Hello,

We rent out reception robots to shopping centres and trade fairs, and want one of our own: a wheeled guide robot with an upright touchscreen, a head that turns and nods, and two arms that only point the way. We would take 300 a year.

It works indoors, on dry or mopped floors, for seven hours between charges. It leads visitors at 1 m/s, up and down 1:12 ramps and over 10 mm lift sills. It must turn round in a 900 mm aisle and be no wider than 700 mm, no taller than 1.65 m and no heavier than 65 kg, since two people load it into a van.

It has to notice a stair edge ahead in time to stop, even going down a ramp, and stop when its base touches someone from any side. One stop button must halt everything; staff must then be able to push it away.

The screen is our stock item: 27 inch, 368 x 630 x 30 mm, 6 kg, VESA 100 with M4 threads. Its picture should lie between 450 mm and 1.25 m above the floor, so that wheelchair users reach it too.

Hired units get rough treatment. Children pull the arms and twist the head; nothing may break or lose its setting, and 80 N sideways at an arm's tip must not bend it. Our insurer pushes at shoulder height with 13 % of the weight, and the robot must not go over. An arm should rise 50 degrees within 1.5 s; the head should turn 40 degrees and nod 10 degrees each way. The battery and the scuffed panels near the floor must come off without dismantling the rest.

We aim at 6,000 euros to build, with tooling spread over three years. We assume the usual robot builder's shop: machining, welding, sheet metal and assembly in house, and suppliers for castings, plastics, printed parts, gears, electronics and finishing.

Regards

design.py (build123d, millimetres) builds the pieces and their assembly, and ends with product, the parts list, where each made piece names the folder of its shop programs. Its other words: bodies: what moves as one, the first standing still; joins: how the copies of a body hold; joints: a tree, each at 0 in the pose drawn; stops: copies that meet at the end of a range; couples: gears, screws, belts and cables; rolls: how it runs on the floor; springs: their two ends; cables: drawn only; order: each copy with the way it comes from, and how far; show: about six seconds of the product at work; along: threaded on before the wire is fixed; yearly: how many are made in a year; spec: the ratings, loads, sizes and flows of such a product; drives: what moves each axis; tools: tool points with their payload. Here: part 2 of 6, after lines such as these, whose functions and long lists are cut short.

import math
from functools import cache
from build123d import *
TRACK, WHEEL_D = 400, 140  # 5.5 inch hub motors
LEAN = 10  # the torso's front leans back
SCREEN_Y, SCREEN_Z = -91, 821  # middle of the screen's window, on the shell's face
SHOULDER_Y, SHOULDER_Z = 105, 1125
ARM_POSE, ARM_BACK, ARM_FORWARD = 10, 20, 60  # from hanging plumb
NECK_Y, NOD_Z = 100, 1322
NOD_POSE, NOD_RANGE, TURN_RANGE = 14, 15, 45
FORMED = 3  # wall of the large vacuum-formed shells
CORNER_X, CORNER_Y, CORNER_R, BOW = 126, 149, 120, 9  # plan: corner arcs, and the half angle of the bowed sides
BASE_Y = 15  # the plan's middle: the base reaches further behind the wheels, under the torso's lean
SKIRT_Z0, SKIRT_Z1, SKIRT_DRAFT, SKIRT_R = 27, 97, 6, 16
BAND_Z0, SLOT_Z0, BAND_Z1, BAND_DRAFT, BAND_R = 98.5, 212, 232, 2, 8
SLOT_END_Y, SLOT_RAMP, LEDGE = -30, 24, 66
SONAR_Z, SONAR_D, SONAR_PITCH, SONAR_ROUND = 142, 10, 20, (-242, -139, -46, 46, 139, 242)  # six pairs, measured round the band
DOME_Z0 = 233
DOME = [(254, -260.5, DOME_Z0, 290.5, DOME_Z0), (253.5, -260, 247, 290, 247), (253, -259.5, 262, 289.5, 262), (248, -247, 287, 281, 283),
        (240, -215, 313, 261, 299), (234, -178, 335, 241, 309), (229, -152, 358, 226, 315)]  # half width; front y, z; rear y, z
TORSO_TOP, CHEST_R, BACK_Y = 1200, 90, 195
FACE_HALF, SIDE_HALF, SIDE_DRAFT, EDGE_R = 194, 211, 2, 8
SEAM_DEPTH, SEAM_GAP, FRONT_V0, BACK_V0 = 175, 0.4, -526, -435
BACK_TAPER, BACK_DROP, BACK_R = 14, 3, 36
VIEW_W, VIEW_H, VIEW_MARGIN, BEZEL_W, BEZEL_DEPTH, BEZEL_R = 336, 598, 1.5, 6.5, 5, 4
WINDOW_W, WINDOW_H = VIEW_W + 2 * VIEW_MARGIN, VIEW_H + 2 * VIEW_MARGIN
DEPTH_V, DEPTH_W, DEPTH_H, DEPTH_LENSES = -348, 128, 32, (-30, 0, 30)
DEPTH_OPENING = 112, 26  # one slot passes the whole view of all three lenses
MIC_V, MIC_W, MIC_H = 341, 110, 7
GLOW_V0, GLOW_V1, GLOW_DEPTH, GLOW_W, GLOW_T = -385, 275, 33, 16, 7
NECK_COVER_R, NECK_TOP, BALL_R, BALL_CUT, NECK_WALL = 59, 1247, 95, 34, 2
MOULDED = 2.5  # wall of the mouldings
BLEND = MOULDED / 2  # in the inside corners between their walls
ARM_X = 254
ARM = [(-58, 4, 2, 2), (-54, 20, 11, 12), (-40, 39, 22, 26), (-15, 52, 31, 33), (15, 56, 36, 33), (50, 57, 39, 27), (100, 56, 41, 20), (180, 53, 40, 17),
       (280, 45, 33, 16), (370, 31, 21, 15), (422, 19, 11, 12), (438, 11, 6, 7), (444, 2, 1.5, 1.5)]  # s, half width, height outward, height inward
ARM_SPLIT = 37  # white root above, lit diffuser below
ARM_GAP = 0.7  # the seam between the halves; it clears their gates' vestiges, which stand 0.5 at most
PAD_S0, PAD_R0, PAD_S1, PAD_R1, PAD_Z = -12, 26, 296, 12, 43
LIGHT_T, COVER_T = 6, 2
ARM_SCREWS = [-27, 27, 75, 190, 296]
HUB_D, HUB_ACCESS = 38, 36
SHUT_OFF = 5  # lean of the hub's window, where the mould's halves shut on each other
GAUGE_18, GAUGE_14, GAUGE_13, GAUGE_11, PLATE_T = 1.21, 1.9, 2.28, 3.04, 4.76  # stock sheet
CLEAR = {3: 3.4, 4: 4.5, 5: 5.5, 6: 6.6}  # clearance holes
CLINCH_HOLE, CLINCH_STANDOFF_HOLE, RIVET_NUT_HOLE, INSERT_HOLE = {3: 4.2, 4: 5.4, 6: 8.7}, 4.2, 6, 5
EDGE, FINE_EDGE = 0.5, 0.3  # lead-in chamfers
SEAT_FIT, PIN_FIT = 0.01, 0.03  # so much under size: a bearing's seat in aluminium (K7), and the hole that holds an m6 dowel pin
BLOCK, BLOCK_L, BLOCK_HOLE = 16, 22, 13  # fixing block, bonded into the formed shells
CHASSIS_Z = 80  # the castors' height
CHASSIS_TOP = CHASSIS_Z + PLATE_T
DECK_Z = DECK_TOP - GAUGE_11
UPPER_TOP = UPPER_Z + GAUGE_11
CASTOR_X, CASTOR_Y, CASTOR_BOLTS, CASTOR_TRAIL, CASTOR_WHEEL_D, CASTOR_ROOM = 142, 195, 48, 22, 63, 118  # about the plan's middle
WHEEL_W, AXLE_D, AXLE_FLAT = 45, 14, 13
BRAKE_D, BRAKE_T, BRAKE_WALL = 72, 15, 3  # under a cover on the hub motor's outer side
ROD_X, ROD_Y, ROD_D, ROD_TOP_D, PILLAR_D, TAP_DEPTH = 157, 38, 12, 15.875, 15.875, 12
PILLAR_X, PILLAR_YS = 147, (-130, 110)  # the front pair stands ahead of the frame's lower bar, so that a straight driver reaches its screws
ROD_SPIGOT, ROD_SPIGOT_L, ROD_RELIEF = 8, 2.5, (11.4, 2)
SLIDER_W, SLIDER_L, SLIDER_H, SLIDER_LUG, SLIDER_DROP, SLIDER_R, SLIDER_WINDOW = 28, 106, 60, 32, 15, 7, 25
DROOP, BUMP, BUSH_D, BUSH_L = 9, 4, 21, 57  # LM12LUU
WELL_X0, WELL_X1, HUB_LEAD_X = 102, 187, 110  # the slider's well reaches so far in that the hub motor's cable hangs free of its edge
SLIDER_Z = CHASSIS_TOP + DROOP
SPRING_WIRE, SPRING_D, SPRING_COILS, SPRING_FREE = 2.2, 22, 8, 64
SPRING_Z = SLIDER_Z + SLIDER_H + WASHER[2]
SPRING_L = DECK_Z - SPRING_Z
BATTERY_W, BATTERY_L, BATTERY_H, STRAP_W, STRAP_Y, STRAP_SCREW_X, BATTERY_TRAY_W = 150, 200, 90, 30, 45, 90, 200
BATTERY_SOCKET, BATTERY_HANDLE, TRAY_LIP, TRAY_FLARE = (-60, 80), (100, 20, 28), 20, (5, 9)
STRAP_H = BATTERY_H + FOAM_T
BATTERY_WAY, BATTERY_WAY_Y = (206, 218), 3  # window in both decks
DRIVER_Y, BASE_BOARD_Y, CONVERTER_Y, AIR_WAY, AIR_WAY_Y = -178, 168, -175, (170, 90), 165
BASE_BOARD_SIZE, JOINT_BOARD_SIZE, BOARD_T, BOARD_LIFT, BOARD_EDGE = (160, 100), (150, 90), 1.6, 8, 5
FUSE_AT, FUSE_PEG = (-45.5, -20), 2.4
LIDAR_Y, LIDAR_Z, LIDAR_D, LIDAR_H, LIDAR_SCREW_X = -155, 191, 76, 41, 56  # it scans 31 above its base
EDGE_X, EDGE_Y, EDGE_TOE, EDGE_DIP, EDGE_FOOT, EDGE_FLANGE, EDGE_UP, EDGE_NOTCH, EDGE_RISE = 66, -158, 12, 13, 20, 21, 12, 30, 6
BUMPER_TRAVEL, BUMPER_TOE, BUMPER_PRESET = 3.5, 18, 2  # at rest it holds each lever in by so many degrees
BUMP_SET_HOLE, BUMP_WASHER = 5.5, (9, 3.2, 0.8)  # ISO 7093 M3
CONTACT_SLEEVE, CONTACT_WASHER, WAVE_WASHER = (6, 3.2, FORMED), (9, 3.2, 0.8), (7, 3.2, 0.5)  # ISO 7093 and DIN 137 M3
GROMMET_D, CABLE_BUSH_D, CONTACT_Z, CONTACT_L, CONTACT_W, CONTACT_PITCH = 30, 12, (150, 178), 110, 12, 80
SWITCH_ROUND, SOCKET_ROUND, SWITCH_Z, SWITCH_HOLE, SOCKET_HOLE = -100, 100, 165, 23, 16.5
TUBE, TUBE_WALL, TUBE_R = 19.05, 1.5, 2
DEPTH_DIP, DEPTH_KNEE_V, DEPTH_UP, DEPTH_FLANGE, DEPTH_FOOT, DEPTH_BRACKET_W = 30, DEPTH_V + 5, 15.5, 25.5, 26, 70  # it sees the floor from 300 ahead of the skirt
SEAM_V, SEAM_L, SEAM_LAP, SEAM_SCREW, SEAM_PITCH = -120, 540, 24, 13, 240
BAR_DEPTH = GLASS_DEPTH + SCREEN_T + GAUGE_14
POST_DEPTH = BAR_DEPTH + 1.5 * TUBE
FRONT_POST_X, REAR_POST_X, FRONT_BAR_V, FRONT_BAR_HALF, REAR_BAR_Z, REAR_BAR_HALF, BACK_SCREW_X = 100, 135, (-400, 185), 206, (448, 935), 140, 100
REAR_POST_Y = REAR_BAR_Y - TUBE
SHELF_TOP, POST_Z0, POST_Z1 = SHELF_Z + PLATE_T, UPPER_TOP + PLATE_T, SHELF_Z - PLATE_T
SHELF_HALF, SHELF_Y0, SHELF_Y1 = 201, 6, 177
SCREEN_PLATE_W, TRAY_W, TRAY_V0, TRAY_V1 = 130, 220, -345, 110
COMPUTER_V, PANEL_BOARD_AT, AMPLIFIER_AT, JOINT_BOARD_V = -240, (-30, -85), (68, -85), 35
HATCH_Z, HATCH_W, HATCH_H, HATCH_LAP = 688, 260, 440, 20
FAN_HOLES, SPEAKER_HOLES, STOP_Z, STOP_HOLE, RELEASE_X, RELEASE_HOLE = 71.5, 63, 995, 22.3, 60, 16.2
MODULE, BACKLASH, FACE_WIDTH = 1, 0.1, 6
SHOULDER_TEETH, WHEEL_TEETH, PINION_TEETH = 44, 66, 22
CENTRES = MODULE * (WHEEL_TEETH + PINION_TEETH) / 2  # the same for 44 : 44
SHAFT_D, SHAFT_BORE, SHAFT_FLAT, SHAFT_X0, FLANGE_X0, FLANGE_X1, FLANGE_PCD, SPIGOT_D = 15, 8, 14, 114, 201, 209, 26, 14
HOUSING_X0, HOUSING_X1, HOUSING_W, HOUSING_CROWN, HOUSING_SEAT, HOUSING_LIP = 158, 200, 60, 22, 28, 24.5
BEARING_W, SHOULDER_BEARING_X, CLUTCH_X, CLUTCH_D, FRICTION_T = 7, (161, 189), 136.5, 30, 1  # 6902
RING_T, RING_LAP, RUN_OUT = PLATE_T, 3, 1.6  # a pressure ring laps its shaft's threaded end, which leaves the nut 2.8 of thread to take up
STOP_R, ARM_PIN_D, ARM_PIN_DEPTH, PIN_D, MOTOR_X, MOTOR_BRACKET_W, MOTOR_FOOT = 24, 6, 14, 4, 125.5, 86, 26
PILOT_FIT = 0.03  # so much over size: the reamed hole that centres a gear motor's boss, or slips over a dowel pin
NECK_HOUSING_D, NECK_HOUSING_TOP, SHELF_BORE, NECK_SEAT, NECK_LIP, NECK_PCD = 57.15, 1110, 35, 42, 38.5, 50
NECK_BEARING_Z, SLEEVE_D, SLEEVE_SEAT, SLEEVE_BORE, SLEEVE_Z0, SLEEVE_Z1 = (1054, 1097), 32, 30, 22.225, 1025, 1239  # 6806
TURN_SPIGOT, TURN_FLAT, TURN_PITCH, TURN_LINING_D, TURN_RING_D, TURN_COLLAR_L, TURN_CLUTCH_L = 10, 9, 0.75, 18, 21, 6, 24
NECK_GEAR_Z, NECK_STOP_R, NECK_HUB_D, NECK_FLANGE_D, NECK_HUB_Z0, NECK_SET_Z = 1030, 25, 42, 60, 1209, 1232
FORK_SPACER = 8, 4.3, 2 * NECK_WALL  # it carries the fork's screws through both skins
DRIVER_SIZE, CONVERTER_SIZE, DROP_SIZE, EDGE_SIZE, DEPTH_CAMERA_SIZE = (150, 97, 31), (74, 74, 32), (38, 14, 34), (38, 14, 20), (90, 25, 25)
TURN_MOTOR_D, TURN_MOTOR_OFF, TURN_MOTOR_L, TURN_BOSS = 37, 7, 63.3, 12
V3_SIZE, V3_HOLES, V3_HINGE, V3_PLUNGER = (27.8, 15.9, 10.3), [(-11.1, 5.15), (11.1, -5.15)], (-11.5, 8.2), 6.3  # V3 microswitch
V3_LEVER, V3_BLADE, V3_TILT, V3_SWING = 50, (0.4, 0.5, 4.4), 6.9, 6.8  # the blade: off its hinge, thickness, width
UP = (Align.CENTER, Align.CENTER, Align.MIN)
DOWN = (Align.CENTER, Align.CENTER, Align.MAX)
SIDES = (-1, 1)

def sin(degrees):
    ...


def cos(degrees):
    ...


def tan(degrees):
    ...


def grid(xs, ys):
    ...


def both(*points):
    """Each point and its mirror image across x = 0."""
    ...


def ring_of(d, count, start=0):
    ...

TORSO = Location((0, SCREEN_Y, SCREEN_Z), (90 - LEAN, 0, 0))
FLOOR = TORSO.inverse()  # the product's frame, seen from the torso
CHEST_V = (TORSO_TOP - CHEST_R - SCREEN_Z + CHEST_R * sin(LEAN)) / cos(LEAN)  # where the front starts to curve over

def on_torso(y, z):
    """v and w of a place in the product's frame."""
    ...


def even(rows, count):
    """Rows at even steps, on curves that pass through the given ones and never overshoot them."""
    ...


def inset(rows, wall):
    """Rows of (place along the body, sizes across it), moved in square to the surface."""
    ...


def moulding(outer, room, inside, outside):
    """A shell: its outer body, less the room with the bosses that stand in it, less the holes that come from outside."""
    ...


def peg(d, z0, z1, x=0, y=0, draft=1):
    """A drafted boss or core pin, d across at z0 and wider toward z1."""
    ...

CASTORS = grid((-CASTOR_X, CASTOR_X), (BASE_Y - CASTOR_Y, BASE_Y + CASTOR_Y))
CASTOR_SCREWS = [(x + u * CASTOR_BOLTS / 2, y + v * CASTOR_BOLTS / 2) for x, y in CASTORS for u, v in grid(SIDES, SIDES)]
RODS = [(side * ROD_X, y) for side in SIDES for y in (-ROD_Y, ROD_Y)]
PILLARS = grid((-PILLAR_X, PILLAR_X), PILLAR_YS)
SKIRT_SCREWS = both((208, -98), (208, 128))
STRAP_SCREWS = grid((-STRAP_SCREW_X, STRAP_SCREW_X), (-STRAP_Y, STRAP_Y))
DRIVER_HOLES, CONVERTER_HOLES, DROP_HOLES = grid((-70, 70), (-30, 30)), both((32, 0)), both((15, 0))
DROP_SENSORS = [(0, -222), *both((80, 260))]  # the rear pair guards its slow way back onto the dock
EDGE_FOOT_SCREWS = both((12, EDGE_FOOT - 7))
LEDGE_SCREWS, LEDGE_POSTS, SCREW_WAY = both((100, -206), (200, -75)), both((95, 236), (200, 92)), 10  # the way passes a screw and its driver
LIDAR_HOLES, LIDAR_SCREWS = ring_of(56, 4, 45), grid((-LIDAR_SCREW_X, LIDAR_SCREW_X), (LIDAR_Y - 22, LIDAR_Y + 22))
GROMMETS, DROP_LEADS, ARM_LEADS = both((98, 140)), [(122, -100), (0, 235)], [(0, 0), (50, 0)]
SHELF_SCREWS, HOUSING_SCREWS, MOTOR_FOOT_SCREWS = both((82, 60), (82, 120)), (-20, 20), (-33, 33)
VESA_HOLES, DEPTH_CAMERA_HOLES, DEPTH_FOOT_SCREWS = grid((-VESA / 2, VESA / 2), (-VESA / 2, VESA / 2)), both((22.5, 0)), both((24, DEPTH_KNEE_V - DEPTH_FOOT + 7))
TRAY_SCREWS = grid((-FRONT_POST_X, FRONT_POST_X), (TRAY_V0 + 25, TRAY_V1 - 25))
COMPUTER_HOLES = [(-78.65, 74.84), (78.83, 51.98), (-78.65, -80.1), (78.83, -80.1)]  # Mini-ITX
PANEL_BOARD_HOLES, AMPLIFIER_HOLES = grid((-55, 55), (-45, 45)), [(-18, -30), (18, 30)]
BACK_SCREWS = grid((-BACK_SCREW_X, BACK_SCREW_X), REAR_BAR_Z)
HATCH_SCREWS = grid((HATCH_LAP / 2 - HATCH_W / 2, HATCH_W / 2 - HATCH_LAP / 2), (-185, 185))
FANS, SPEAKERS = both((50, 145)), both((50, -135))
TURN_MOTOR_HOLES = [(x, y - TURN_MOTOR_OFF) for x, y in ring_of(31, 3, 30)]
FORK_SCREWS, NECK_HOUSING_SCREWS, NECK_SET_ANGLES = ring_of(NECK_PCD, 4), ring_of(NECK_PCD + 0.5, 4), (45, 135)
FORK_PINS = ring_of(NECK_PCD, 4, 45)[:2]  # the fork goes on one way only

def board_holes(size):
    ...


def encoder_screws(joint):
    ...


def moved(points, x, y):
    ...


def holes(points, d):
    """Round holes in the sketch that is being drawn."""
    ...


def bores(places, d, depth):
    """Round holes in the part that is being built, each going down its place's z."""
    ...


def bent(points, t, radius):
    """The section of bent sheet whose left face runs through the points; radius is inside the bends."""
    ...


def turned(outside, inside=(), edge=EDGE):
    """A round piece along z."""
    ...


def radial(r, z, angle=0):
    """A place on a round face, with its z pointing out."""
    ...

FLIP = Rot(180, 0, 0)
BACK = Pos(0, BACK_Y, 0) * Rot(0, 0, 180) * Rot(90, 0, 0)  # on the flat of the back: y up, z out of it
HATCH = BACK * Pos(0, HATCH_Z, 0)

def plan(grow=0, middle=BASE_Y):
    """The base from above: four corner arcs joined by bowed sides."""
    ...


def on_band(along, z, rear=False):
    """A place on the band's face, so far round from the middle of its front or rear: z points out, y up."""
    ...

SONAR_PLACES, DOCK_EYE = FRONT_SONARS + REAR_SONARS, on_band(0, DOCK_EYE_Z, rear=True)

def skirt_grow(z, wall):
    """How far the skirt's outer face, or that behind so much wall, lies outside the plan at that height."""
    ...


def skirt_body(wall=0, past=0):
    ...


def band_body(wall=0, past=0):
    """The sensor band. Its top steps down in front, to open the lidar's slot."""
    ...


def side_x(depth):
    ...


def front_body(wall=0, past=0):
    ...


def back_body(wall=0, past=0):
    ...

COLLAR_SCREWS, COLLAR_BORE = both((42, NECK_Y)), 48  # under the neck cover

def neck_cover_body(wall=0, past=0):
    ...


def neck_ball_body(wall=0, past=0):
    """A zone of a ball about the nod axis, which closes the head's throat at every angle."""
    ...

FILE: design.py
# ================================================================ arm shells
@cache
def blade(side, wall=0):
    """The arm's outer (1) or inner (-1) half, running on past the seam. The ellipses' middles lie beyond the seam, which gives the draft."""
    rows = inset(even([(s, w, out if side > 0 else inward) for s, w, out, inward in ARM], 44), wall)
    return Solid.make_loft([Wire(Edge.make_ellipse(w, 1.12 * h, Plane((s, 0, -0.12 * h * side), x_dir=(0, 1, 0), z_dir=(1, 0, 0)))) for s, w, h in rows])


def pad_outline(grow=0):
    with BuildSketch() as outline:
        slope = math.degrees(math.asin((PAD_R0 - PAD_R1) / (PAD_S1 - PAD_S0)))
        top, tip = [[(s + (r + grow) * sin(slope), side * (r + grow) * cos(slope)) for side in SIDES] for s, r in ((PAD_S0, PAD_R0), (PAD_S1, PAD_R1))]
        with BuildLine():
            ThreePointArc(top[1], (PAD_S0 - PAD_R0 - grow, 0), top[0])
            Line(top[0], tip[0])
            ThreePointArc(tip[0], (PAD_S1 + PAD_R1 + grow, 0), tip[1])
            Line(tip[1], top[1])
        make_face()
    return outline.sketch


def padded_blade(wall=0):
    """The outer half, with the raised pad that carries the light plate."""
    with BuildPart() as body:
        add(blade(1, wall) if wall else blade(1).split(Plane.XY.offset(ARM_GAP)))
        with BuildSketch(Plane.XY.offset(8)):
            add(pad_outline(1 - wall))
        extrude(amount=PAD_Z - 8 - wall, taper=2)
        fillet(body.edges(Select.NEW), BLEND + wall)
        if wall:
            fillet(body.faces().filter_by(Plane.XY).sort_by(Axis.Z)[-1].edges(), BLEND)
    return body.part


SPINE_T, PILOT = PLATE_T, 2.1
SPINE = [(ARM_SCREWS[0] - 9, 24), (0, 42), (50, 42), (ARM_SCREWS[-1] + 12, 14)]  # s, half width; widest where a sideways pull bends it most


def arm_shell_parts():
    middle = (SPINE_T + PAD_Z) / 2
    bosses = [peg(6.2, SPINE_T, PAD_Z, s, draft=0.6) - peg(PILOT, middle, 0, s, draft=0.5) for s in ARM_SCREWS]
    holes = [peg(PILOT, middle, PAD_Z + 1, s, draft=0.5) for s in ARM_SCREWS] + [peg(HUB_ACCESS, PAD_Z - MOULDED, PAD_Z + 1)]
    return padded_blade(), padded_blade(MOULDED), bosses, holes


def make_arm_shell():
    return moulding(*arm_shell_parts())


def arm_inner_parts(root):
    screws = [s for s in ARM_SCREWS if (s < ARM_SPLIT) == root]
    holes = [peg(6.2, -MOULDED, -40, s, draft=0.6) + peg(3.2, 0, -4, s) for s in screws] + [peg(HUB_D + 1, -25, -40, draft=SHUT_OFF)] * root
    return blade(-1).split(Plane.XY, Keep.BOTTOM), blade(-1, MOULDED), [peg(10, 0, -40, s, draft=0.6) for s in screws], holes


def arm_share(root):
    """The part of the inner half that is the root's, or the diffuser's."""
    with BuildPart() as share:
        with Locations((ARM_SPLIT + (-0.1 if root else 0.1), 0, 0)):
            Box(500, 200, 200, align=(Align.MAX if root else Align.MIN, Align.CENTER, Align.CENTER))
    return share.part


def arm_inner(root):
    with BuildPart() as inner:
        add(moulding(*arm_inner_parts(root)))
        add(arm_share(root), mode=Mode.INTERSECT)
    return inner.part


def make_arm_root():
    return arm_inner(True)


def make_arm_diffuser():
    return arm_inner(False)


LIGHT_SCREWS, LIGHT_SLOT = (ARM_SCREWS[0], ARM_SCREWS[-1]), (-12, 280, 12)


def make_arm_light_plate():
    with BuildPart() as plate:
        with BuildSketch():
            add(pad_outline())
            with Locations(((LIGHT_SLOT[0] + LIGHT_SLOT[1]) / 2, 0)):
                SlotOverall(LIGHT_SLOT[1] - LIGHT_SLOT[0], LIGHT_SLOT[2], mode=Mode.SUBTRACT)  # the LED strip lies in it
        extrude(amount=LIGHT_T)
        with Locations(*[(s, 0, LIGHT_T) for s in LIGHT_SCREWS]):
            CounterSinkHole(1.6, 3, counter_sink_angle=90)
    return plate.part


def make_arm_cover():
    with BuildPart() as cover:
        with BuildSketch():
            add(pad_outline(-2))
        extrude(amount=COVER_T)
    return cover.part


SHOULDERS = [Pos(0, SHOULDER_Y, SHOULDER_Z) * Rot(0, 0, 90 - 90 * side) * Rot(0, 90, 0) for side in SIDES]  # z outward along the axis, x down
ARMS = [Pos(0, SHOULDER_Y, SHOULDER_Z) * Rot(-ARM_POSE, 0, 0) * Rot(0, 0, 90 - 90 * side) * Rot(0, 90, 0) * Pos(0, 0, ARM_X) for side in SIDES]

# ================================================================ formed shells, with their openings
CONTACTS = [on_band(0, z, rear=True) for z in CONTACT_Z]
CONTACT_SCREWS = [on_band(side * CONTACT_PITCH / 2, z, rear=True) for z in CONTACT_Z for side in SIDES]
SWITCH, SOCKET = on_band(SWITCH_ROUND, SWITCH_Z, rear=True), on_band(SOCKET_ROUND, SWITCH_Z, rear=True)


def skirt_openings():
    """For the wheels, castors and drop sensors, with room for the skirt to give."""
    with BuildSketch() as openings:
        with Locations(*CASTORS):
            Circle(CASTOR_ROOM / 2)
        with Locations(*both(((TRACK + BRAKE_T + BRAKE_WALL) / 2, 0))):
            RectangleRounded(WHEEL_W + BRAKE_T + BRAKE_WALL + 12, WHEEL_D, 8)
        with Locations(*DROP_SENSORS):
            SlotOverall(32, 22)
    return openings.sketch


def make_skirt():
    with BuildPart() as skirt:
        add(skirt_body())
        add(skirt_body(FORMED, 2), mode=Mode.SUBTRACT)
        with BuildSketch(Plane.XY.offset(SKIRT_Z0 - 1)):
            add(skirt_openings())
            with Locations(*SKIRT_SCREWS):
                Circle(CLEAR[4] / 2)
        extrude(amount=SKIRT_R, mode=Mode.SUBTRACT)
    return skirt.part


def band_holes():
    """Place and diameter of each hole in the band's wall."""
    return ([(place * Pos(0, side * SONAR_PITCH / 2, 0), SONAR_D + 0.1) for place in SONAR_PLACES for side in SIDES]
            + [(place, CONTACT_SLEEVE[0] + 0.4) for place in CONTACT_SCREWS] + [(DOCK_EYE, SONAR_D + 0.1), (SWITCH, SWITCH_HOLE), (SOCKET, SOCKET_HOLE)])


def make_band():
    with BuildPart() as band:
        add(band_body())
        add(band_body(FORMED, 2), mode=Mode.SUBTRACT)
        with BuildSketch(Plane.XY.offset(DECK_Z)):
            add(plan(-LEDGE))
            with Locations(*LEDGE_SCREWS, *LEDGE_POSTS):
                Circle(CLEAR[4] / 2)
            with Locations(*DOME_SCREWS[1:]):  # the first is reached through the lidar's slot
                Circle(SCREW_WAY / 2)
        extrude(amount=40, mode=Mode.SUBTRACT)
        for place, d in band_holes():
            bores([place * Pos(0, 0, 1)], d, FORMED + 3)
    return band.part


NECK_NOTCH, SHOULDER_HOLE = 44, HUB_D + 3
GLOW_SEATS = [Pos(side * side_x(GLOW_DEPTH), 0, -GLOW_DEPTH) * Rot(0, side * (90 - SIDE_DRAFT), 0) for side in SIDES]
GLOW_LEAD = -350  # hole behind each light bar
NOTCH_DEPTH = -on_torso(NECK_Y - 26, TORSO_TOP)[1]


def front_openings():
    with BuildSketch() as openings:
        RectangleRounded(WINDOW_W, WINDOW_H, BEZEL_R)
        with Locations((0, DEPTH_V)):
            SlotOverall(DEPTH_W, DEPTH_H)
        with Locations((0, MIC_V)):
            SlotOverall(MIC_W, MIC_H)
    return openings.sketch


def front_holes():
    return ([(FLOOR * axis * Pos(0, 0, side_x(SEAM_DEPTH)), SHOULDER_HOLE) for axis in SHOULDERS]
            + [(FLOOR * Pos(x, y, TORSO_TOP), CLEAR[4]) for x, y in COLLAR_SCREWS] + [(bar * Pos(0, GLOW_LEAD), 6) for bar in GLOW_SEATS])


def make_torso_front():
    with BuildPart() as front:
        add(front_body())
        add(front_body(FORMED, 2), mode=Mode.SUBTRACT)
        with BuildSketch(Plane.XY.offset(1)):
            add(front_openings())
        extrude(amount=-20, mode=Mode.SUBTRACT)
        with Locations((0, CHEST_V + CHEST_R, -NOTCH_DEPTH)):  # the neck's sleeve passes here
            Box(NECK_NOTCH, 80, SEAM_DEPTH, align=DOWN, mode=Mode.SUBTRACT)
        for place, d in front_holes():
            bores([place * Pos(0, 0, 1)], d, 10)
    return front.part


def hatch_opening():
    """Seen square to the screen, as the router cuts it."""
    with BuildSketch() as opening:
        with Locations((0, on_torso(BACK_Y, HATCH_Z)[0])):
            RectangleRounded(HATCH_W - 2 * HATCH_LAP, (HATCH_H - 2 * HATCH_LAP) * cos(LEAN), 12)
    return opening.sketch


# A strip in each flank is taped to the front shell, backs the seam, and takes the back shell's screws
SEAM_BEND = SIDE_DRAFT + BACK_TAPER
SEAM_KNEE = SEAM_DEPTH - (FORMED / cos(BACK_TAPER) - FORMED) / (tan(SIDE_DRAFT) + tan(BACK_TAPER))  # where the two inner faces meet
SEAMS = [Pos(0, SEAM_V) * Rot(0, 0, 90 - 90 * side) * Pos(side_x(SEAM_KNEE) - FORMED, 0, -SEAM_KNEE) * Rot(0, 90 - SIDE_DRAFT, 0) for side in SIDES]  # z out, x backward
SEAM_SCREWS = [Rot(0, SEAM_BEND, 0) * Pos(SEAM_SCREW, k * SEAM_PITCH) for k in (-1, 0, 1)]


def make_seam_strip():
    with BuildPart() as strip:
        with BuildSketch(Plane.XZ):
            add(bent([(-SEAM_LAP, 0), (0, 0), (SEAM_LAP * cos(SEAM_BEND), -SEAM_LAP * sin(SEAM_BEND))], GAUGE_18, GAUGE_18))
        extrude(amount=SEAM_L / 2, both=True)
        bores(SEAM_SCREWS, CLINCH_HOLE[4], GAUGE_18)
    return strip.part


def back_holes():
    return ([(FLOOR * BACK * Pos(*at), CLEAR[4]) for at in BACK_SCREWS + moved(HATCH_SCREWS, 0, HATCH_Z)] + [(seam * screw * Pos(0, 0, FORMED), CLEAR[4]) for seam in SEAMS for screw in SEAM_SCREWS]
            + [(FLOOR * BACK * Pos(0, STOP_Z), STOP_HOLE + 0.2), (FLOOR * BACK * Pos(RELEASE_X, STOP_Z), RELEASE_HOLE)])


def make_torso_back():
    with BuildPart() as back:
        add(back_body())
        add(back_body(FORMED, 2), mode=Mode.SUBTRACT)
        with BuildSketch(Plane.XY.offset(-SEAM_DEPTH)):
            add(hatch_opening())
        extrude(amount=-250, mode=Mode.SUBTRACT)
        for place, d in back_holes():
            bores([place * Pos(0, 0, 1)], d, FORMED + 2)
    return back.part


NECK_WAY = 22  # cable way through the neck


def neck_holes(z):
    return [(Pos(x, y, z), d) for points, d in ((FORK_SCREWS, FORK_SPACER[0] + 0.3), (FORK_PINS, PIN_D + 1), ([(0, 0)], NECK_WAY)) for x, y in points]


def neck_cover_holes():
    return neck_holes(0) + [(radial(NECK_COVER_R, NECK_SET_Z - NECK_TOP, angle), 5) for angle in NECK_SET_ANGLES]


def make_neck_cover():
    with BuildPart() as cover:
        add(neck_cover_body())
        add(neck_cover_body(NECK_WALL, 2), mode=Mode.SUBTRACT)
        for place, d in neck_cover_holes():
            bores([place], d, 5)
    return cover.part


def make_neck_ball():
    with BuildPart() as ball:
        add(neck_ball_body())
        add(neck_ball_body(NECK_WALL, 2), mode=Mode.SUBTRACT)
        for place, d in neck_holes(NECK_TOP - NOD_Z + 4):
            bores([place], d, 5)
    return ball.part


def make_fixing_block():
    """Its slanted end, at x = 0, is bonded to a drafted wall; it seats on z = 0."""
    lean = BLOCK / 2 * tan(SIDE_DRAFT)
    with BuildPart() as block:
        with BuildSketch(Plane.XZ):
            Polygon((-BLOCK_L, 0), (lean, 0), (-lean, BLOCK), (-BLOCK_L, BLOCK), align=None)
        extrude(amount=BLOCK / 2, both=True)
        bores([Pos(-BLOCK_HOLE, 0, BLOCK)], INSERT_HOLE, BLOCK)
    return block.part


def dome_block(angle, along):
    """On the dome's wall, so far round from the middle of the bowed side that faces that way."""
    reach, half = (DOME[0][0], CORNER_Y) if angle % 180 == 0 else (DOME[0][3] - BASE_Y, CORNER_X)
    big, inward = CORNER_R + half / sin(BOW), FORMED + (UPPER_TOP + BLOCK / 2 - DOME_Z0) * tan(BAND_DRAFT) + 0.2
    return Pos(0, BASE_Y) * Rot(0, 0, angle) * Pos(reach - big, 0) * Rot(0, 0, math.degrees(along / big)) * Pos(big - inward, 0, UPPER_TOP)


DOME_BLOCKS = [dome_block(-90, 0), dome_block(0, 90), dome_block(90, 22), dome_block(180, -90)]  # a driver from below passes the wheels and the dock's receiver
BLOCK_X = side_x(BAR_DEPTH - BLOCK / 2) - FORMED
FRONT_BLOCKS = [TORSO * Pos(side * BLOCK_X, v, -BAR_DEPTH) * Rot(0, 0, 90 - 90 * side) for v in FRONT_BAR_V for side in SIDES]
COLLAR_BLOCKS = [Pos(x, y, TORSO_TOP - FORMED) * FLIP * Rot(0, 0, 90) * Pos(BLOCK_HOLE, 0, 0) for x, y in COLLAR_SCREWS]
HATCH_BLOCKS = [HATCH * Pos(x, y, -FORMED) * FLIP * Rot(0, 0, 90) * Pos(BLOCK_HOLE, 0, 0) for x, y in HATCH_SCREWS]
BLOCK_MOUTH = Pos(-BLOCK_HOLE, 0, 0) * FLIP  # z out of the insert
DOME_SCREWS = [tuple((block * BLOCK_MOUTH).position)[:2] for block in DOME_BLOCKS]


def make_hatch():
    with BuildPart() as hatch:
        with BuildSketch():
            RectangleRounded(HATCH_W, HATCH_H, 24)
            holes(HATCH_SCREWS, CLEAR[4])
            for x, y in FANS:
                holes(moved(grid(*[(-FAN_HOLES / 2, FAN_HOLES / 2)] * 2), x, y), CLEAR[4])
                for row in range(-4, 5):  # grille, too narrow for a finger
                    with Locations((x, y + 8 * row)):
                        SlotOverall(round(2 * math.sqrt(37 ** 2 - (8 * row) ** 2)), 4.5, mode=Mode.SUBTRACT)
            for x, y in SPEAKERS:
                holes(moved(grid(*[(-SPEAKER_HOLES / 2, SPEAKER_HOLES / 2)] * 2), x, y), CLEAR[3])
                holes(moved([(0, 0), *ring_of(20, 6), *ring_of(40, 12), *ring_of(60, 18)], x, y), 5)
            with Locations((0, -30)):
                with GridLocations(90, 9, 2, 6):  # air inlet
                    SlotOverall(76, 4.5, mode=Mode.SUBTRACT)
        extrude(amount=FORMED)
    return hatch.part


WINDOW_T = 2


def make_depth_window():
    with BuildPart() as window:
        with BuildSketch():
            SlotOverall(DEPTH_W + 12, DEPTH_H + 12)
            SlotOverall(*DEPTH_OPENING, mode=Mode.SUBTRACT)
        extrude(amount=WINDOW_T)
    return window.part


CONTACT_R = CORNER_R + CORNER_X / sin(BOW) - 2  # the band's rear is bowed so


def make_contact():
    half = math.degrees(CONTACT_L / 2 / CONTACT_R)
    with BuildPart() as contact:
        with BuildSketch(Plane.XZ):
            with BuildLine():
                for r in (CONTACT_R, CONTACT_R + GAUGE_11):
                    CenterArc((0, -CONTACT_R), r, 90 - half, 2 * half)
                for side in SIDES:
                    PolarLine((side * CONTACT_R * sin(half), CONTACT_R * (cos(half) - 1)), GAUGE_11, 90 - side * half)
            make_face()
        extrude(amount=CONTACT_W / 2, both=True)
        with Locations(*contact_holes()):
            CounterSinkHole(CLEAR[3] / 2, 3.4, depth=5, counter_sink_angle=90)
    return contact.part


def contact_holes():
    return [Pos(0, 0, -CONTACT_R) * Rot(0, side * math.degrees(CONTACT_PITCH / 2 / CONTACT_R), 0) * Pos(0, 0, CONTACT_R + GAUGE_11) for side in SIDES]


# ================================================================ chassis
CORNERS = [Pos(x * CORNER_X, BASE_Y + y * CORNER_Y) * Rot(0, 0, math.degrees(math.atan2(-x, y))) for x, y in grid(SIDES, SIDES)]  # y points out
V3_FREE = Pos(*V3_HINGE, V3_SIZE[2] / 2) * Rot(0, 0, V3_TILT)  # x along the lever
V3_PIVOT = V3_FREE * Rot(0, 0, -BUMPER_PRESET)
V3_TIP = (V3_PIVOT * Pos(V3_LEVER, V3_BLADE[0] + V3_BLADE[1], -V3_BLADE[2] / 2)).position  # where it bears on the skirt
BUMP_SEATS = [corner * Pos(0, CORNER_R + skirt_grow(CHASSIS_TOP + V3_TIP.Z, FORMED)) * Rot(0, 0, BUMPER_TOE) * Pos(-V3_TIP.X, -V3_TIP.Y) for corner in CORNERS]
BUMP_SCREWS = [tuple((seat * Pos(*at)).position)[:2] for seat in BUMP_SEATS for at in V3_HOLES]
BUMP_PIVOTS, BUMP_CLAMPS = BUMP_SCREWS[::2], BUMP_SCREWS[1::2]


def make_chassis_plate():
    with BuildPart() as plate:
        with BuildSketch() as outline:
            add(plan(skirt_grow(CHASSIS_Z, FORMED) - BUMPER_TRAVEL))
            with BuildSketch(mode=Mode.SUBTRACT) as wells:
                with Locations(*both(((TRACK + WHEEL_W) / 2, 0))):  # open to the outside, so that a hub motor draws out of its slider
                    Rectangle(2 * WHEEL_W + 9, WHEEL_D + 10)
                with Locations(*both(((WELL_X0 + WELL_X1) / 2, 0))):
                    Rectangle(WELL_X1 - WELL_X0, SLIDER_LUG + 2 * SLIDER_R + 4)
                fillet(wells.vertices(), 5)
            fillet([v for v in outline.vertices() if abs(v.X) > TRACK / 2 and abs(v.Y) < CORNER_Y], 5)
            holes(CASTOR_SCREWS, CLINCH_HOLE[6])
            holes(RODS, ROD_SPIGOT)
            holes(PILLARS, CLEAR[6])
            holes(SKIRT_SCREWS + STRAP_SCREWS + moved(DRIVER_HOLES, 0, DRIVER_Y), 4)
            holes([p for at in DROP_SENSORS for p in moved(DROP_HOLES, *at)] + BUMP_PIVOTS, 3)
            holes(BUMP_CLAMPS, BUMP_SET_HOLE)
            holes(LEDGE_POSTS + DOME_SCREWS[1:], SCREW_WAY)
            holes(DROP_LEADS, CABLE_BUSH_D)
            with GridLocations(82, 0, 2, 1):
                RectangleRounded(66, 190, 12, mode=Mode.SUBTRACT)  # lightening, under the battery's tray
            with Locations((0, AIR_WAY_Y)):
                RectangleRounded(*AIR_WAY, 12, mode=Mode.SUBTRACT)
        extrude(amount=PLATE_T)
    return plate.part


def battery_way():
    """With the back shell off, battery and straps lift out here; it also opens the way to wheel driver and lidar, and lets the air rise."""
    with Locations((0, BATTERY_WAY_Y)):
        RectangleRounded(*BATTERY_WAY, 12, mode=Mode.SUBTRACT)


def make_lidar_deck():
    with BuildPart() as deck:
        with BuildSketch():
            add(plan(-40))
            holes([(0, LIDAR_Y)], LIDAR_D + 4)
            holes(RODS, ROD_SPIGOT)
            holes(PILLARS, CLEAR[6])
            holes(LEDGE_POSTS, CLEAR[4])
            holes(LEDGE_SCREWS + LIDAR_SCREWS, CLINCH_HOLE[4])
            holes(GROMMETS, GROMMET_D)
            battery_way()
        extrude(amount=GAUGE_11)
    return deck.part


BASE_BOARD_HOLES = moved(board_holes(BASE_BOARD_SIZE), 0, BASE_BOARD_Y)  # on the upper deck, where a hand reaches fuses and plugs through the hatch
EDGE_SEATS = [Pos(side * EDGE_X, EDGE_Y) * Rot(0, 0, side * EDGE_TOE) for side in SIDES]  # at the bracket's bend
EDGE_FACE = Rot(90 + EDGE_DIP, 0, 0) * Pos(0, EDGE_UP)  # z along the beam


def make_upper_deck():
    with BuildPart() as deck:
        with BuildSketch():
            add(plan(-12))
            with Locations(*[seat * Pos(0, -4) for seat in EDGE_SEATS]):
                RectangleRounded(EDGE_NOTCH, CORNER_R, 3, align=(Align.CENTER, Align.MAX), mode=Mode.SUBTRACT)
            holes(BASE_BOARD_HOLES + [tuple((seat * Pos(*at)).position)[:2] for seat in EDGE_SEATS for at in EDGE_FOOT_SCREWS], 3)
            holes(RODS + PILLARS, CLEAR[6])
            holes(DOME_SCREWS, CLEAR[4])
            holes(moved(CONVERTER_HOLES, 0, CONVERTER_Y), CLINCH_HOLE[4])
            holes(GROMMETS, GROMMET_D)
            battery_way()
        extrude(amount=GAUGE_11)
    return deck.part


def make_edge_bracket():
    with BuildPart() as bracket:
        with BuildSketch(Plane.YZ):
            add(bent([(EDGE_FOOT, 0), (0, 0), (-EDGE_FLANGE * sin(EDGE_DIP), EDGE_FLANGE * cos(EDGE_DIP))], GAUGE_14, GAUGE_14))
        extrude(amount=EDGE_SIZE[0] / 2 + 2, both=True)
        bores([Pos(x, y, GAUGE_14) for x, y in EDGE_FOOT_SCREWS], CLEAR[3], GAUGE_14)
        bores([EDGE_FACE * Pos(*at) for at in DROP_HOLES], 3, GAUGE_14)
    return bracket.part


POST_L, ROD_STOP = DECK_Z - CHASSIS_TOP, SPRING_Z + BUMP - CHASSIS_TOP  # the rod's shoulder stops the slider
PILLAR = [(PILLAR_D, 0, POST_L)]
TAP_DRILL_DEPTH = TAP_DEPTH + 4


def rod_steps(stock=0):
    """Its spigots stand in reamed holes of chassis and deck; its running length is hardened, and ground to h6."""
    spigot = ROD_SPIGOT - 0.02
    return [(spigot, -ROD_SPIGOT_L, 0), (ROD_D + 2 * stock, 0, ROD_STOP), (ROD_TOP_D, ROD_STOP, POST_L), (spigot, POST_L, POST_L + ROD_SPIGOT_L)]


def deck_post(steps, edge=EDGE):
    """A guide rod or a pillar, tapped M6 at both ends."""
    with BuildPart() as post:
        add(turned(steps, edge=edge))
        for end in (Pos(0, 0, steps[0][1]) * FLIP, Pos(0, 0, steps[-1][2])):
            bores([end], 6, TAP_DEPTH)
            bores([end], 5, TAP_DRILL_DEPTH)
    return post.part


def make_guide_rod():
    with BuildPart() as rod:
        add(deck_post(rod_steps(), FINE_EDGE))
        with BuildSketch(Plane.XY.offset(ROD_STOP)):  # the wheel's run-out
            Circle(ROD_D)
            Circle(ROD_RELIEF[0] / 2, mode=Mode.SUBTRACT)
        extrude(amount=-ROD_RELIEF[1], mode=Mode.SUBTRACT)
    return rod.part


def make_pillar():
    return deck_post(PILLAR)


def slider_outline():
    """About the wheel's axle: y up."""
    z0 = SLIDER_Z - WHEEL_D / 2
    with BuildSketch() as outline:
        with Locations((0, z0 + SLIDER_H / 2)):
            Rectangle(SLIDER_L, SLIDER_H)
        with Locations((0, -SLIDER_DROP)):
            Rectangle(SLIDER_LUG, SLIDER_DROP + z0, align=(Align.CENTER, Align.MIN))
        fillet([v for v in outline.vertices() if abs(v.X) < SLIDER_LUG], SLIDER_R)
    return outline.sketch


SLIDER_TOP = SLIDER_Z + SLIDER_H - WHEEL_D / 2
BUSH_SEATS = [Pos(side * ROD_Y, SLIDER_TOP, SLIDER_W / 2) * Rot(-90, 0, 0) for side in SIDES]


def make_slider():
    """Each ball bush stands on a lip, and the spring's seat closes its bore."""
    with BuildPart() as slider:
        with BuildSketch():
            add(slider_outline())
            holes([(0, 0)], AXLE_D)
            holes([(0, SLIDER_TOP - SLIDER_H / 2)], SLIDER_WINDOW)
        extrude(amount=SLIDER_W)
        bores(BUSH_SEATS, ROD_D + 1, SLIDER_H)
        for seat in BUSH_SEATS:
            with Locations(seat):
                CounterSinkHole(BUSH_D / 2, BUSH_D / 2 + FINE_EDGE, depth=BUSH_L + 0.1, counter_sink_angle=90)
        bores([radial(SLIDER_DROP, SLIDER_W / 2, -90)], 6, SLIDER_DROP)  # set screw on the axle's flat
    return slider.part


def make_spring():
    with BuildPart() as spring:
        Cylinder(SPRING_D / 2, SPRING_L, align=UP)
        Hole(SPRING_D / 2 - SPRING_WIRE)
    return spring.part


def make_battery_tray():
    """Its lips flare, to lead the battery in."""
    half = BATTERY_L / 2 + 0.3
    lip = [(half, GAUGE_18), (half, TRAY_LIP), (half + TRAY_FLARE[0], TRAY_LIP + TRAY_FLARE[1])]
    with BuildPart() as tray:
        with BuildSketch(Plane.YZ):
            add(bent([*[(-y, z) for y, z in lip[::-1]], *lip], GAUGE_18, GAUGE_18))
        extrude(amount=BATTERY_TRAY_W / 2, both=True)
        bores([Pos(x, y, 2) for x, y in STRAP_SCREWS], CLEAR[4], 2)
    return tray.part

def make_battery_strap():
    half, foot = BATTERY_W / 2 + 0.3, BATTERY_TRAY_W / 2
    with BuildPart() as strap:
        with BuildSketch(Plane.XZ):
            add(bent([(foot, 0), (half, 0), (half, STRAP_H), (-half, STRAP_H), (-half, 0), (-foot, 0)], GAUGE_18, GAUGE_18))
        extrude(amount=STRAP_W / 2, both=True)
        bores([Pos(side * STRAP_SCREW_X, 0, 2) for side in SIDES], CLEAR[4], 2)
    return strap.part


def make_lidar_bracket():
    half, rise, foot = LIDAR_D / 2 + 4, DECK_Z - LIDAR_Z, LIDAR_SCREW_X + 8
    with BuildPart() as bracket:
        with BuildSketch(Plane.XZ):
            add(bent([(-foot, rise), (-half, rise), (-half, 0), (half, 0), (half, rise), (foot, rise)], GAUGE_18, GAUGE_18))
        extrude(amount=32, both=True)
        bores([Pos(x, y, 0) for x, y in LIDAR_HOLES], CLEAR[3], 2)
        bores([Pos(x, y - LIDAR_Y, rise) for x, y in LIDAR_SCREWS], CLEAR[4], 2)
    return bracket.part


def bare_board(size, pegs=()):
    with BuildPart() as board:
        with BuildSketch():
            Rectangle(*size)
            holes(board_holes(size), 3.2)
            for at in pegs:
                holes([at], FUSE_PEG)
        extrude(amount=BOARD_T)
    return board.part


def make_base_board():
    return bare_board(BASE_BOARD_SIZE, [FUSE_AT])


def make_joint_board():
    return bare_board(JOINT_BOARD_SIZE)


# ================================================================ welded frame
def tube(z0, z1):
    with BuildPart() as length:
        with BuildSketch(Plane.XY.offset(z0)):
            RectangleRounded(TUBE, TUBE, TUBE_R)
            RectangleRounded(TUBE - 2 * TUBE_WALL, TUBE - 2 * TUBE_WALL, TUBE_R - TUBE_WALL, mode=Mode.SUBTRACT)
        extrude(amount=z1 - z0)
    return length.part


def post_v(z):
    """Where the front posts' middle line reaches that height."""
    return (z - SCREEN_Z + POST_DEPTH * sin(LEAN)) / cos(LEAN)


POST_Y0, POST_Y1 = ((TORSO * Pos(0, post_v(z), -POST_DEPTH)).position.Y for z in (POST_Z0, POST_Z1))


def make_front_post():
    """Along z, which is the torso's v; both ends are cut level."""
    with BuildPart() as post:
        add(tube(post_v(POST_Z0) - 5, post_v(POST_Z1) + 5))
        split(bisect_by=Plane((0, 0, post_v(POST_Z0)), z_dir=(0, -sin(LEAN), cos(LEAN))))
        split(bisect_by=Plane((0, 0, post_v(POST_Z1)), z_dir=(0, sin(LEAN), -cos(LEAN))))
        bores([radial(TUBE / 2, v, 90) for x, v in TRAY_SCREWS[::2]], RIVET_NUT_HOLE, 3)
    return post.part


def make_rear_post():
    return tube(0, POST_Z1 - POST_Z0)


FRONT_BAR_HOLES, HEAD_WAY = [radial(TUBE / 2, side * (BLOCK_X - BLOCK_HOLE)) for side in SIDES], 8.5


def make_front_bar():
    with BuildPart() as bar:
        add(tube(-FRONT_BAR_HALF, FRONT_BAR_HALF))
        bores(FRONT_BAR_HOLES, CLEAR[4], TUBE)
        bores(FRONT_BAR_HOLES, HEAD_WAY, 3)  # the screw's head passes, and bears on the far wall
    return bar.part


def make_rear_bar():
    with BuildPart() as bar:
        add(tube(-REAR_BAR_HALF, REAR_BAR_HALF))
        bores([radial(TUBE / 2, side * BACK_SCREW_X, 90) for side in SIDES], RIVET_NUT_HOLE, 3)
    return bar.part


def make_frame_foot():
    """For the +x side; turned over, it serves the other."""
    with BuildPart() as foot:
        with BuildSketch() as outline:
            Polygon((FRONT_POST_X - 15, POST_Y0 - 15), (PILLAR_X + 12, PILLAR_YS[0] - 14), (ROD_X + 12, -ROD_Y), (ROD_X + 12, ROD_Y), (REAR_POST_X + 16, REAR_POST_Y + 14),
                    (REAR_POST_X - 15, REAR_POST_Y + 14), (REAR_POST_X - 15, POST_Y0 + 70), (FRONT_POST_X - 15, POST_Y0 + 15), align=None)
            fillet(outline.vertices(), 5)
            holes([at for at in RODS + PILLARS if at[0] > 0], CLEAR[6])
            holes([(FRONT_POST_X, POST_Y0), (REAR_POST_X, REAR_POST_Y)], 6)  # vents for welding
        extrude(amount=PLATE_T)
    return foot.part


def make_frame_cap():
    with BuildPart() as cap:
        with BuildSketch() as outline:
            inner = SHELF_SCREWS[1][0] - 9
            Polygon((inner, POST_Y1 - 15), (FRONT_POST_X + 15, POST_Y1 - 15), (FRONT_POST_X + 15, REAR_POST_Y - 40), (REAR_POST_X + 14, REAR_POST_Y - 15),
                    (REAR_POST_X + 14, REAR_POST_Y + 14), (REAR_POST_X - 15, REAR_POST_Y + 14), (inner, REAR_POST_Y - 30), align=None)
            fillet(outline.vertices(), 5)
            holes([at for at in SHELF_SCREWS if at[0] > 0], 4)
        extrude(amount=PLATE_T)
    return cap.part


def make_screen_plate():
    """In the torso's v, with its front on z = 0."""
    v0, v1, half = *FRONT_BAR_V, SCREEN_PLATE_W / 2
    with BuildPart() as plate:
        with BuildSketch(Plane.XZ.offset(-v0 - TUBE)):
            add(bent([(-half, -16), (-half, 0), (half, 0), (half, -16)], GAUGE_14, GAUGE_14))
        extrude(amount=-(v1 - v0 - 2 * TUBE))
        with Locations((0, (v0 + v1) / 2, 0)):  # its ends lap the two bars
            Box(SCREEN_PLATE_W - 16, v1 - v0 + TUBE / 2, GAUGE_14, align=DOWN)
        bores([Pos(*at) for at in VESA_HOLES], CLEAR[4], GAUGE_14)
        bores([Pos(*at) for at in DEPTH_FOOT_SCREWS], 3, GAUGE_14)
        bores([Pos(0, v) for v in (-270, -185, -100, 0, 100)], 64, GAUGE_14)  # lightening, and the screen's leads
    return plate.part


DEPTH_SEAT = Pos(0, DEPTH_KNEE_V) * Rot(DEPTH_DIP, 0, 0) * Pos(0, DEPTH_UP, GAUGE_18)


def make_depth_bracket():
    """On the screen plate's front; it tilts the camera toward the floor."""
    with BuildPart() as bracket:
        with BuildSketch(Plane.YZ):
            add(bent([(DEPTH_KNEE_V + DEPTH_FLANGE * cos(DEPTH_DIP), DEPTH_FLANGE * sin(DEPTH_DIP)), (DEPTH_KNEE_V, 0), (DEPTH_KNEE_V - DEPTH_FOOT, 0)], GAUGE_18, GAUGE_18))
        extrude(amount=DEPTH_BRACKET_W / 2, both=True)
        bores([Pos(x, v, GAUGE_18) for x, v in DEPTH_FOOT_SCREWS] + [DEPTH_SEAT * Pos(*at) for at in DEPTH_CAMERA_HOLES], CLEAR[3], GAUGE_18)
    return bracket.part


TRAY_STANDOFFS = (moved(COMPUTER_HOLES, 0, COMPUTER_V) + moved(PANEL_BOARD_HOLES, *PANEL_BOARD_AT) + moved(AMPLIFIER_HOLES, *AMPLIFIER_AT)
                  + moved(board_holes(JOINT_BOARD_SIZE), 0, JOINT_BOARD_V))


def make_electronics_tray():
    with BuildPart() as tray:
        with BuildSketch(Plane.YZ):
            add(bent([(TRAY_V0, 12), (TRAY_V0, GAUGE_18), (TRAY_V1, GAUGE_18), (TRAY_V1, 12)], GAUGE_18, GAUGE_18))
        extrude(amount=TRAY_W / 2, both=True)
        bores([Pos(x, v, 2) for x, v in TRAY_SCREWS], CLEAR[4], 2)
        bores([Pos(x, v, 2) for x, v in TRAY_STANDOFFS], CLINCH_STANDOFF_HOLE, 2)
    return tray.part


# ================================================================ shoulders and neck
STOP_ROOM = math.degrees(math.asin(ARM_PIN_D / STOP_R)) + 1  # the pins meet one degree past the range
STOP_ANGLES = (ARM_BACK + STOP_ROOM, ARM_FORWARD + STOP_ROOM)
NECK_STOP_ANGLE = TURN_RANGE + math.degrees(2 * math.asin(PIN_D / 2 / NECK_STOP_R)) + 1
NECK_STOPS = [(side * NECK_STOP_R * sin(NECK_STOP_ANGLE), NECK_STOP_R * cos(NECK_STOP_ANGLE)) for side in SIDES]
HOUSING_FOOT = SHOULDER_Z - SHELF_TOP
HOUSING_MID, MOTOR_SCREW_X = (HOUSING_X0 + HOUSING_X1) / 2, MOTOR_X + MOTOR_FOOT - 9
SHELF_CABLE_HOLES = both((58, 140))


def make_shoulder_plate():
    with BuildPart() as plate:
        with BuildSketch() as outline:
            half = [(120, SHELF_Y0), (SHELF_HALF, SHOULDER_Y - 45), (SHELF_HALF, SHOULDER_Y + 36), (150, SHELF_Y1)]
            Polygon(*half, *[(-x, y) for x, y in half[::-1]], align=None)
            fillet(outline.vertices(), 8)
            holes(SHELF_SCREWS, CLEAR[4])
            holes(both(*[(HOUSING_MID, SHOULDER_Y + y) for y in HOUSING_SCREWS]), CLEAR[5])
            holes(both(*[(MOTOR_SCREW_X, SHOULDER_Y + y) for y in MOTOR_FOOT_SCREWS]), 4)
            holes([(0, NECK_Y)], SHELF_BORE)
            holes(moved(NECK_HOUSING_SCREWS, 0, NECK_Y), CLEAR[3])
            holes(moved(NECK_STOPS, 0, NECK_Y), PIN_D - PIN_FIT)
            holes([(0, NECK_Y - CENTRES)], TURN_BOSS + PILOT_FIT)
            holes(moved(TURN_MOTOR_HOLES, 0, NECK_Y - CENTRES), CLEAR[3])
            holes(SHELF_CABLE_HOLES, 26)
        extrude(amount=PLATE_T)
    return plate.part


def housing_outline():
    """About the shoulder's axis: x down to the foot."""
    with BuildSketch() as outline:
        with Locations((-HOUSING_CROWN, 0)):
            Rectangle(HOUSING_CROWN + HOUSING_FOOT, HOUSING_W, align=(Align.MIN, Align.CENTER))
        fillet(outline.vertices().group_by(Axis.X)[0], 12)
    return outline.sketch


HOUSING_STOPS = [(STOP_R * cos(angle), side * STOP_R * sin(angle)) for angle in STOP_ANGLES for side in SIDES]  # each side uses two
HOUSING_WINDOW, HOUSING_GROOVE = (HOUSING_FOOT - 27, 25), (29.4, 1.3)  # place and diameter; DIN 472 groove


def make_shoulder_housing():
    with BuildPart() as housing:
        with BuildSketch(Plane.XY.offset(HOUSING_X0)):
            add(housing_outline())
            holes([(0, 0)], HOUSING_LIP)
            holes([(HOUSING_WINDOW[0], 0)], HOUSING_WINDOW[1])
        extrude(amount=HOUSING_X1 - HOUSING_X0)
        with Locations((0, 0, HOUSING_X1)):
            CounterSinkHole((HOUSING_SEAT - SEAT_FIT) / 2, HOUSING_SEAT / 2 + EDGE, depth=HOUSING_X1 - SHOULDER_BEARING_X[0], counter_sink_angle=90)
        bores([Pos(0, 0, SHOULDER_BEARING_X[1] + BEARING_W + HOUSING_GROOVE[1])], *HOUSING_GROOVE)
        bores([Pos(x, y, HOUSING_X1) for x, y in HOUSING_STOPS], ARM_PIN_D - PIN_FIT, ARM_PIN_DEPTH)
        for place, d, thread in housing_taps():
            bores([place], d, thread)
            bores([place], d - PITCH[d], thread + 3)
    return housing.part


PITCH = {3: 0.5, 4: 0.7, 5: 0.8, 6: 1}


def housing_taps():
    return ([(Pos(HOUSING_FOOT, y, HOUSING_MID) * Rot(0, 90, 0), 5, 14) for y in HOUSING_SCREWS]
            + [(Pos(x, y, HOUSING_X0) * FLIP, 3, 9) for x, y in encoder_screws("Shoulder")])


RING_X = (CLUTCH_X - FRICTION_T - RING_T, CLUTCH_X + FACE_WIDTH + FRICTION_T)  # the clutch's two pressure rings
THREAD_X = RING_X[0] + RING_LAP
SHOULDER_SHAFT = [(14, SHAFT_X0, THREAD_X), (SHAFT_D, THREAD_X, SHOULDER_BEARING_X[1] + BEARING_W), (18, SHOULDER_BEARING_X[1] + BEARING_W, FLANGE_X0),
                  (HUB_D, FLANGE_X0, FLANGE_X1), (SPIGOT_D - 0.05, FLANGE_X1, FLANGE_X1 + 2)]  # M14 x 1 on its end
FLAT_X = RING_X[1] + RING_T + 0.5
FLANGE_SCREWS, FLANGE_PIN = ring_of(FLANGE_PCD, 4, 45), radial(HUB_D / 2, (FLANGE_X0 + FLANGE_X1) / 2)


def clutch_flat(z0, z1, d=SHAFT_D, flat=SHAFT_FLAT):
    """The flat that drives a clutch's pressure rings, in the part that is being built."""
    with Locations((flat - d / 2, 0, z0)):
        Box(5, d, z1 - z0, align=(Align.MIN, Align.CENTER, Align.MIN), mode=Mode.SUBTRACT)


def clutch_hole(d=SHAFT_D, flat=SHAFT_FLAT):
    with BuildSketch() as hole:
        Circle(d / 2 + 0.12)
        with Locations((flat - d / 2 + 0.12, 0)):
            Rectangle(3, 12, align=(Align.MIN, Align.CENTER), mode=Mode.SUBTRACT)
    return hole.sketch


def make_shoulder_shaft():
    with BuildPart() as shaft:
        add(turned(SHOULDER_SHAFT, [(SHAFT_BORE, SHAFT_X0, FLANGE_X1 + 2)]))
        clutch_flat(SHAFT_X0, FLAT_X)
        bores([Pos(x, y, FLANGE_X1) for x, y in FLANGE_SCREWS], 4, FLANGE_X1 - FLANGE_X0)
        bores([FLANGE_PIN], ARM_PIN_D - PIN_FIT, 10)
    return shaft.part


SHOULDER_SPACER = [(19.05, SHOULDER_BEARING_X[0] + BEARING_W, SHOULDER_BEARING_X[1])], [(SHAFT_D + 0.1, SHOULDER_BEARING_X[0] + BEARING_W, SHOULDER_BEARING_X[1])]
NECK_SPACER = [(33, NECK_BEARING_Z[0] + BEARING_W, NECK_BEARING_Z[1])], [(SLEEVE_SEAT + 0.1, NECK_BEARING_Z[0] + BEARING_W, NECK_BEARING_Z[1])]


def make_shoulder_spacer():
    return turned(*SHOULDER_SPACER, edge=FINE_EDGE)


def make_neck_spacer():
    return turned(*NECK_SPACER, edge=FINE_EDGE)


def pressure_ring(d, hole):
    with BuildPart() as ring:
        with BuildSketch():
            Circle(d / 2)
            add(hole, mode=Mode.SUBTRACT)
        extrude(amount=RING_T)
    return ring.part


def make_pressure_ring():
    return pressure_ring(CLUTCH_D, clutch_hole())


def make_turn_pressure_ring():
    return pressure_ring(TURN_RING_D, clutch_hole(TURN_SPIGOT, TURN_FLAT))


def gear_outline(teeth):
    """Involute teeth of 20 degrees, one centred on +x."""
    pitch = MODULE * teeth / 2
    base, tip, root = pitch * cos(20), pitch + MODULE, pitch - 1.25 * MODULE
    involute = lambda r: math.degrees(math.tan(a := math.acos(min(base / r, 1))) - a)
    half = lambda r: math.degrees((math.pi * MODULE / 2 - BACKLASH) / 2 / pitch) + involute(pitch) - involute(r)
    foot = max(root, base)
    with BuildLine() as tooth:
        at = lambda r, angle: (r * cos(angle), r * sin(angle))
        for side in SIDES:
            ThreePointArc(*[at(r, side * half(r)) for r in (foot, pitch, tip)])
            if foot > root:
                Line(at(root, side * half(foot)), at(foot, side * half(foot)))
        CenterArc((0, 0), tip, -half(tip), 2 * half(tip))
        CenterArc((0, 0), root, half(foot), 360 / teeth - 2 * half(foot))
    return Face(Wire([edge.rotate(Axis.Z, 360 * k / teeth) for k in range(teeth) for edge in tooth.edges()]))


def tip_d(teeth):
    return MODULE * (teeth + 2)


def gear(teeth, hubs, bore):
    """Teeth from z = 0 up, and its hubs as turned steps."""
    ends = [z for step in hubs for z in step[1:]] + [0, FACE_WIDTH]
    with BuildPart() as wheel:
        with BuildSketch():
            add(gear_outline(teeth))
        extrude(amount=FACE_WIDTH)
        for d, z0, z1 in hubs:
            with Locations((0, 0, z0)):
                Cylinder(d / 2, z1 - z0, align=UP)
        for end in (Pos(0, 0, max(ends)), Pos(0, 0, min(ends)) * FLIP):
            with Locations(end):
                CounterSinkHole(bore / 2, bore / 2 + FINE_EDGE, counter_sink_angle=90)
    return wheel.part


# teeth, hubs, bore; then the set screws: thread, hub radius, z, angles
CLUTCH_GEAR = SHOULDER_TEETH, [], SHAFT_D + 0.1
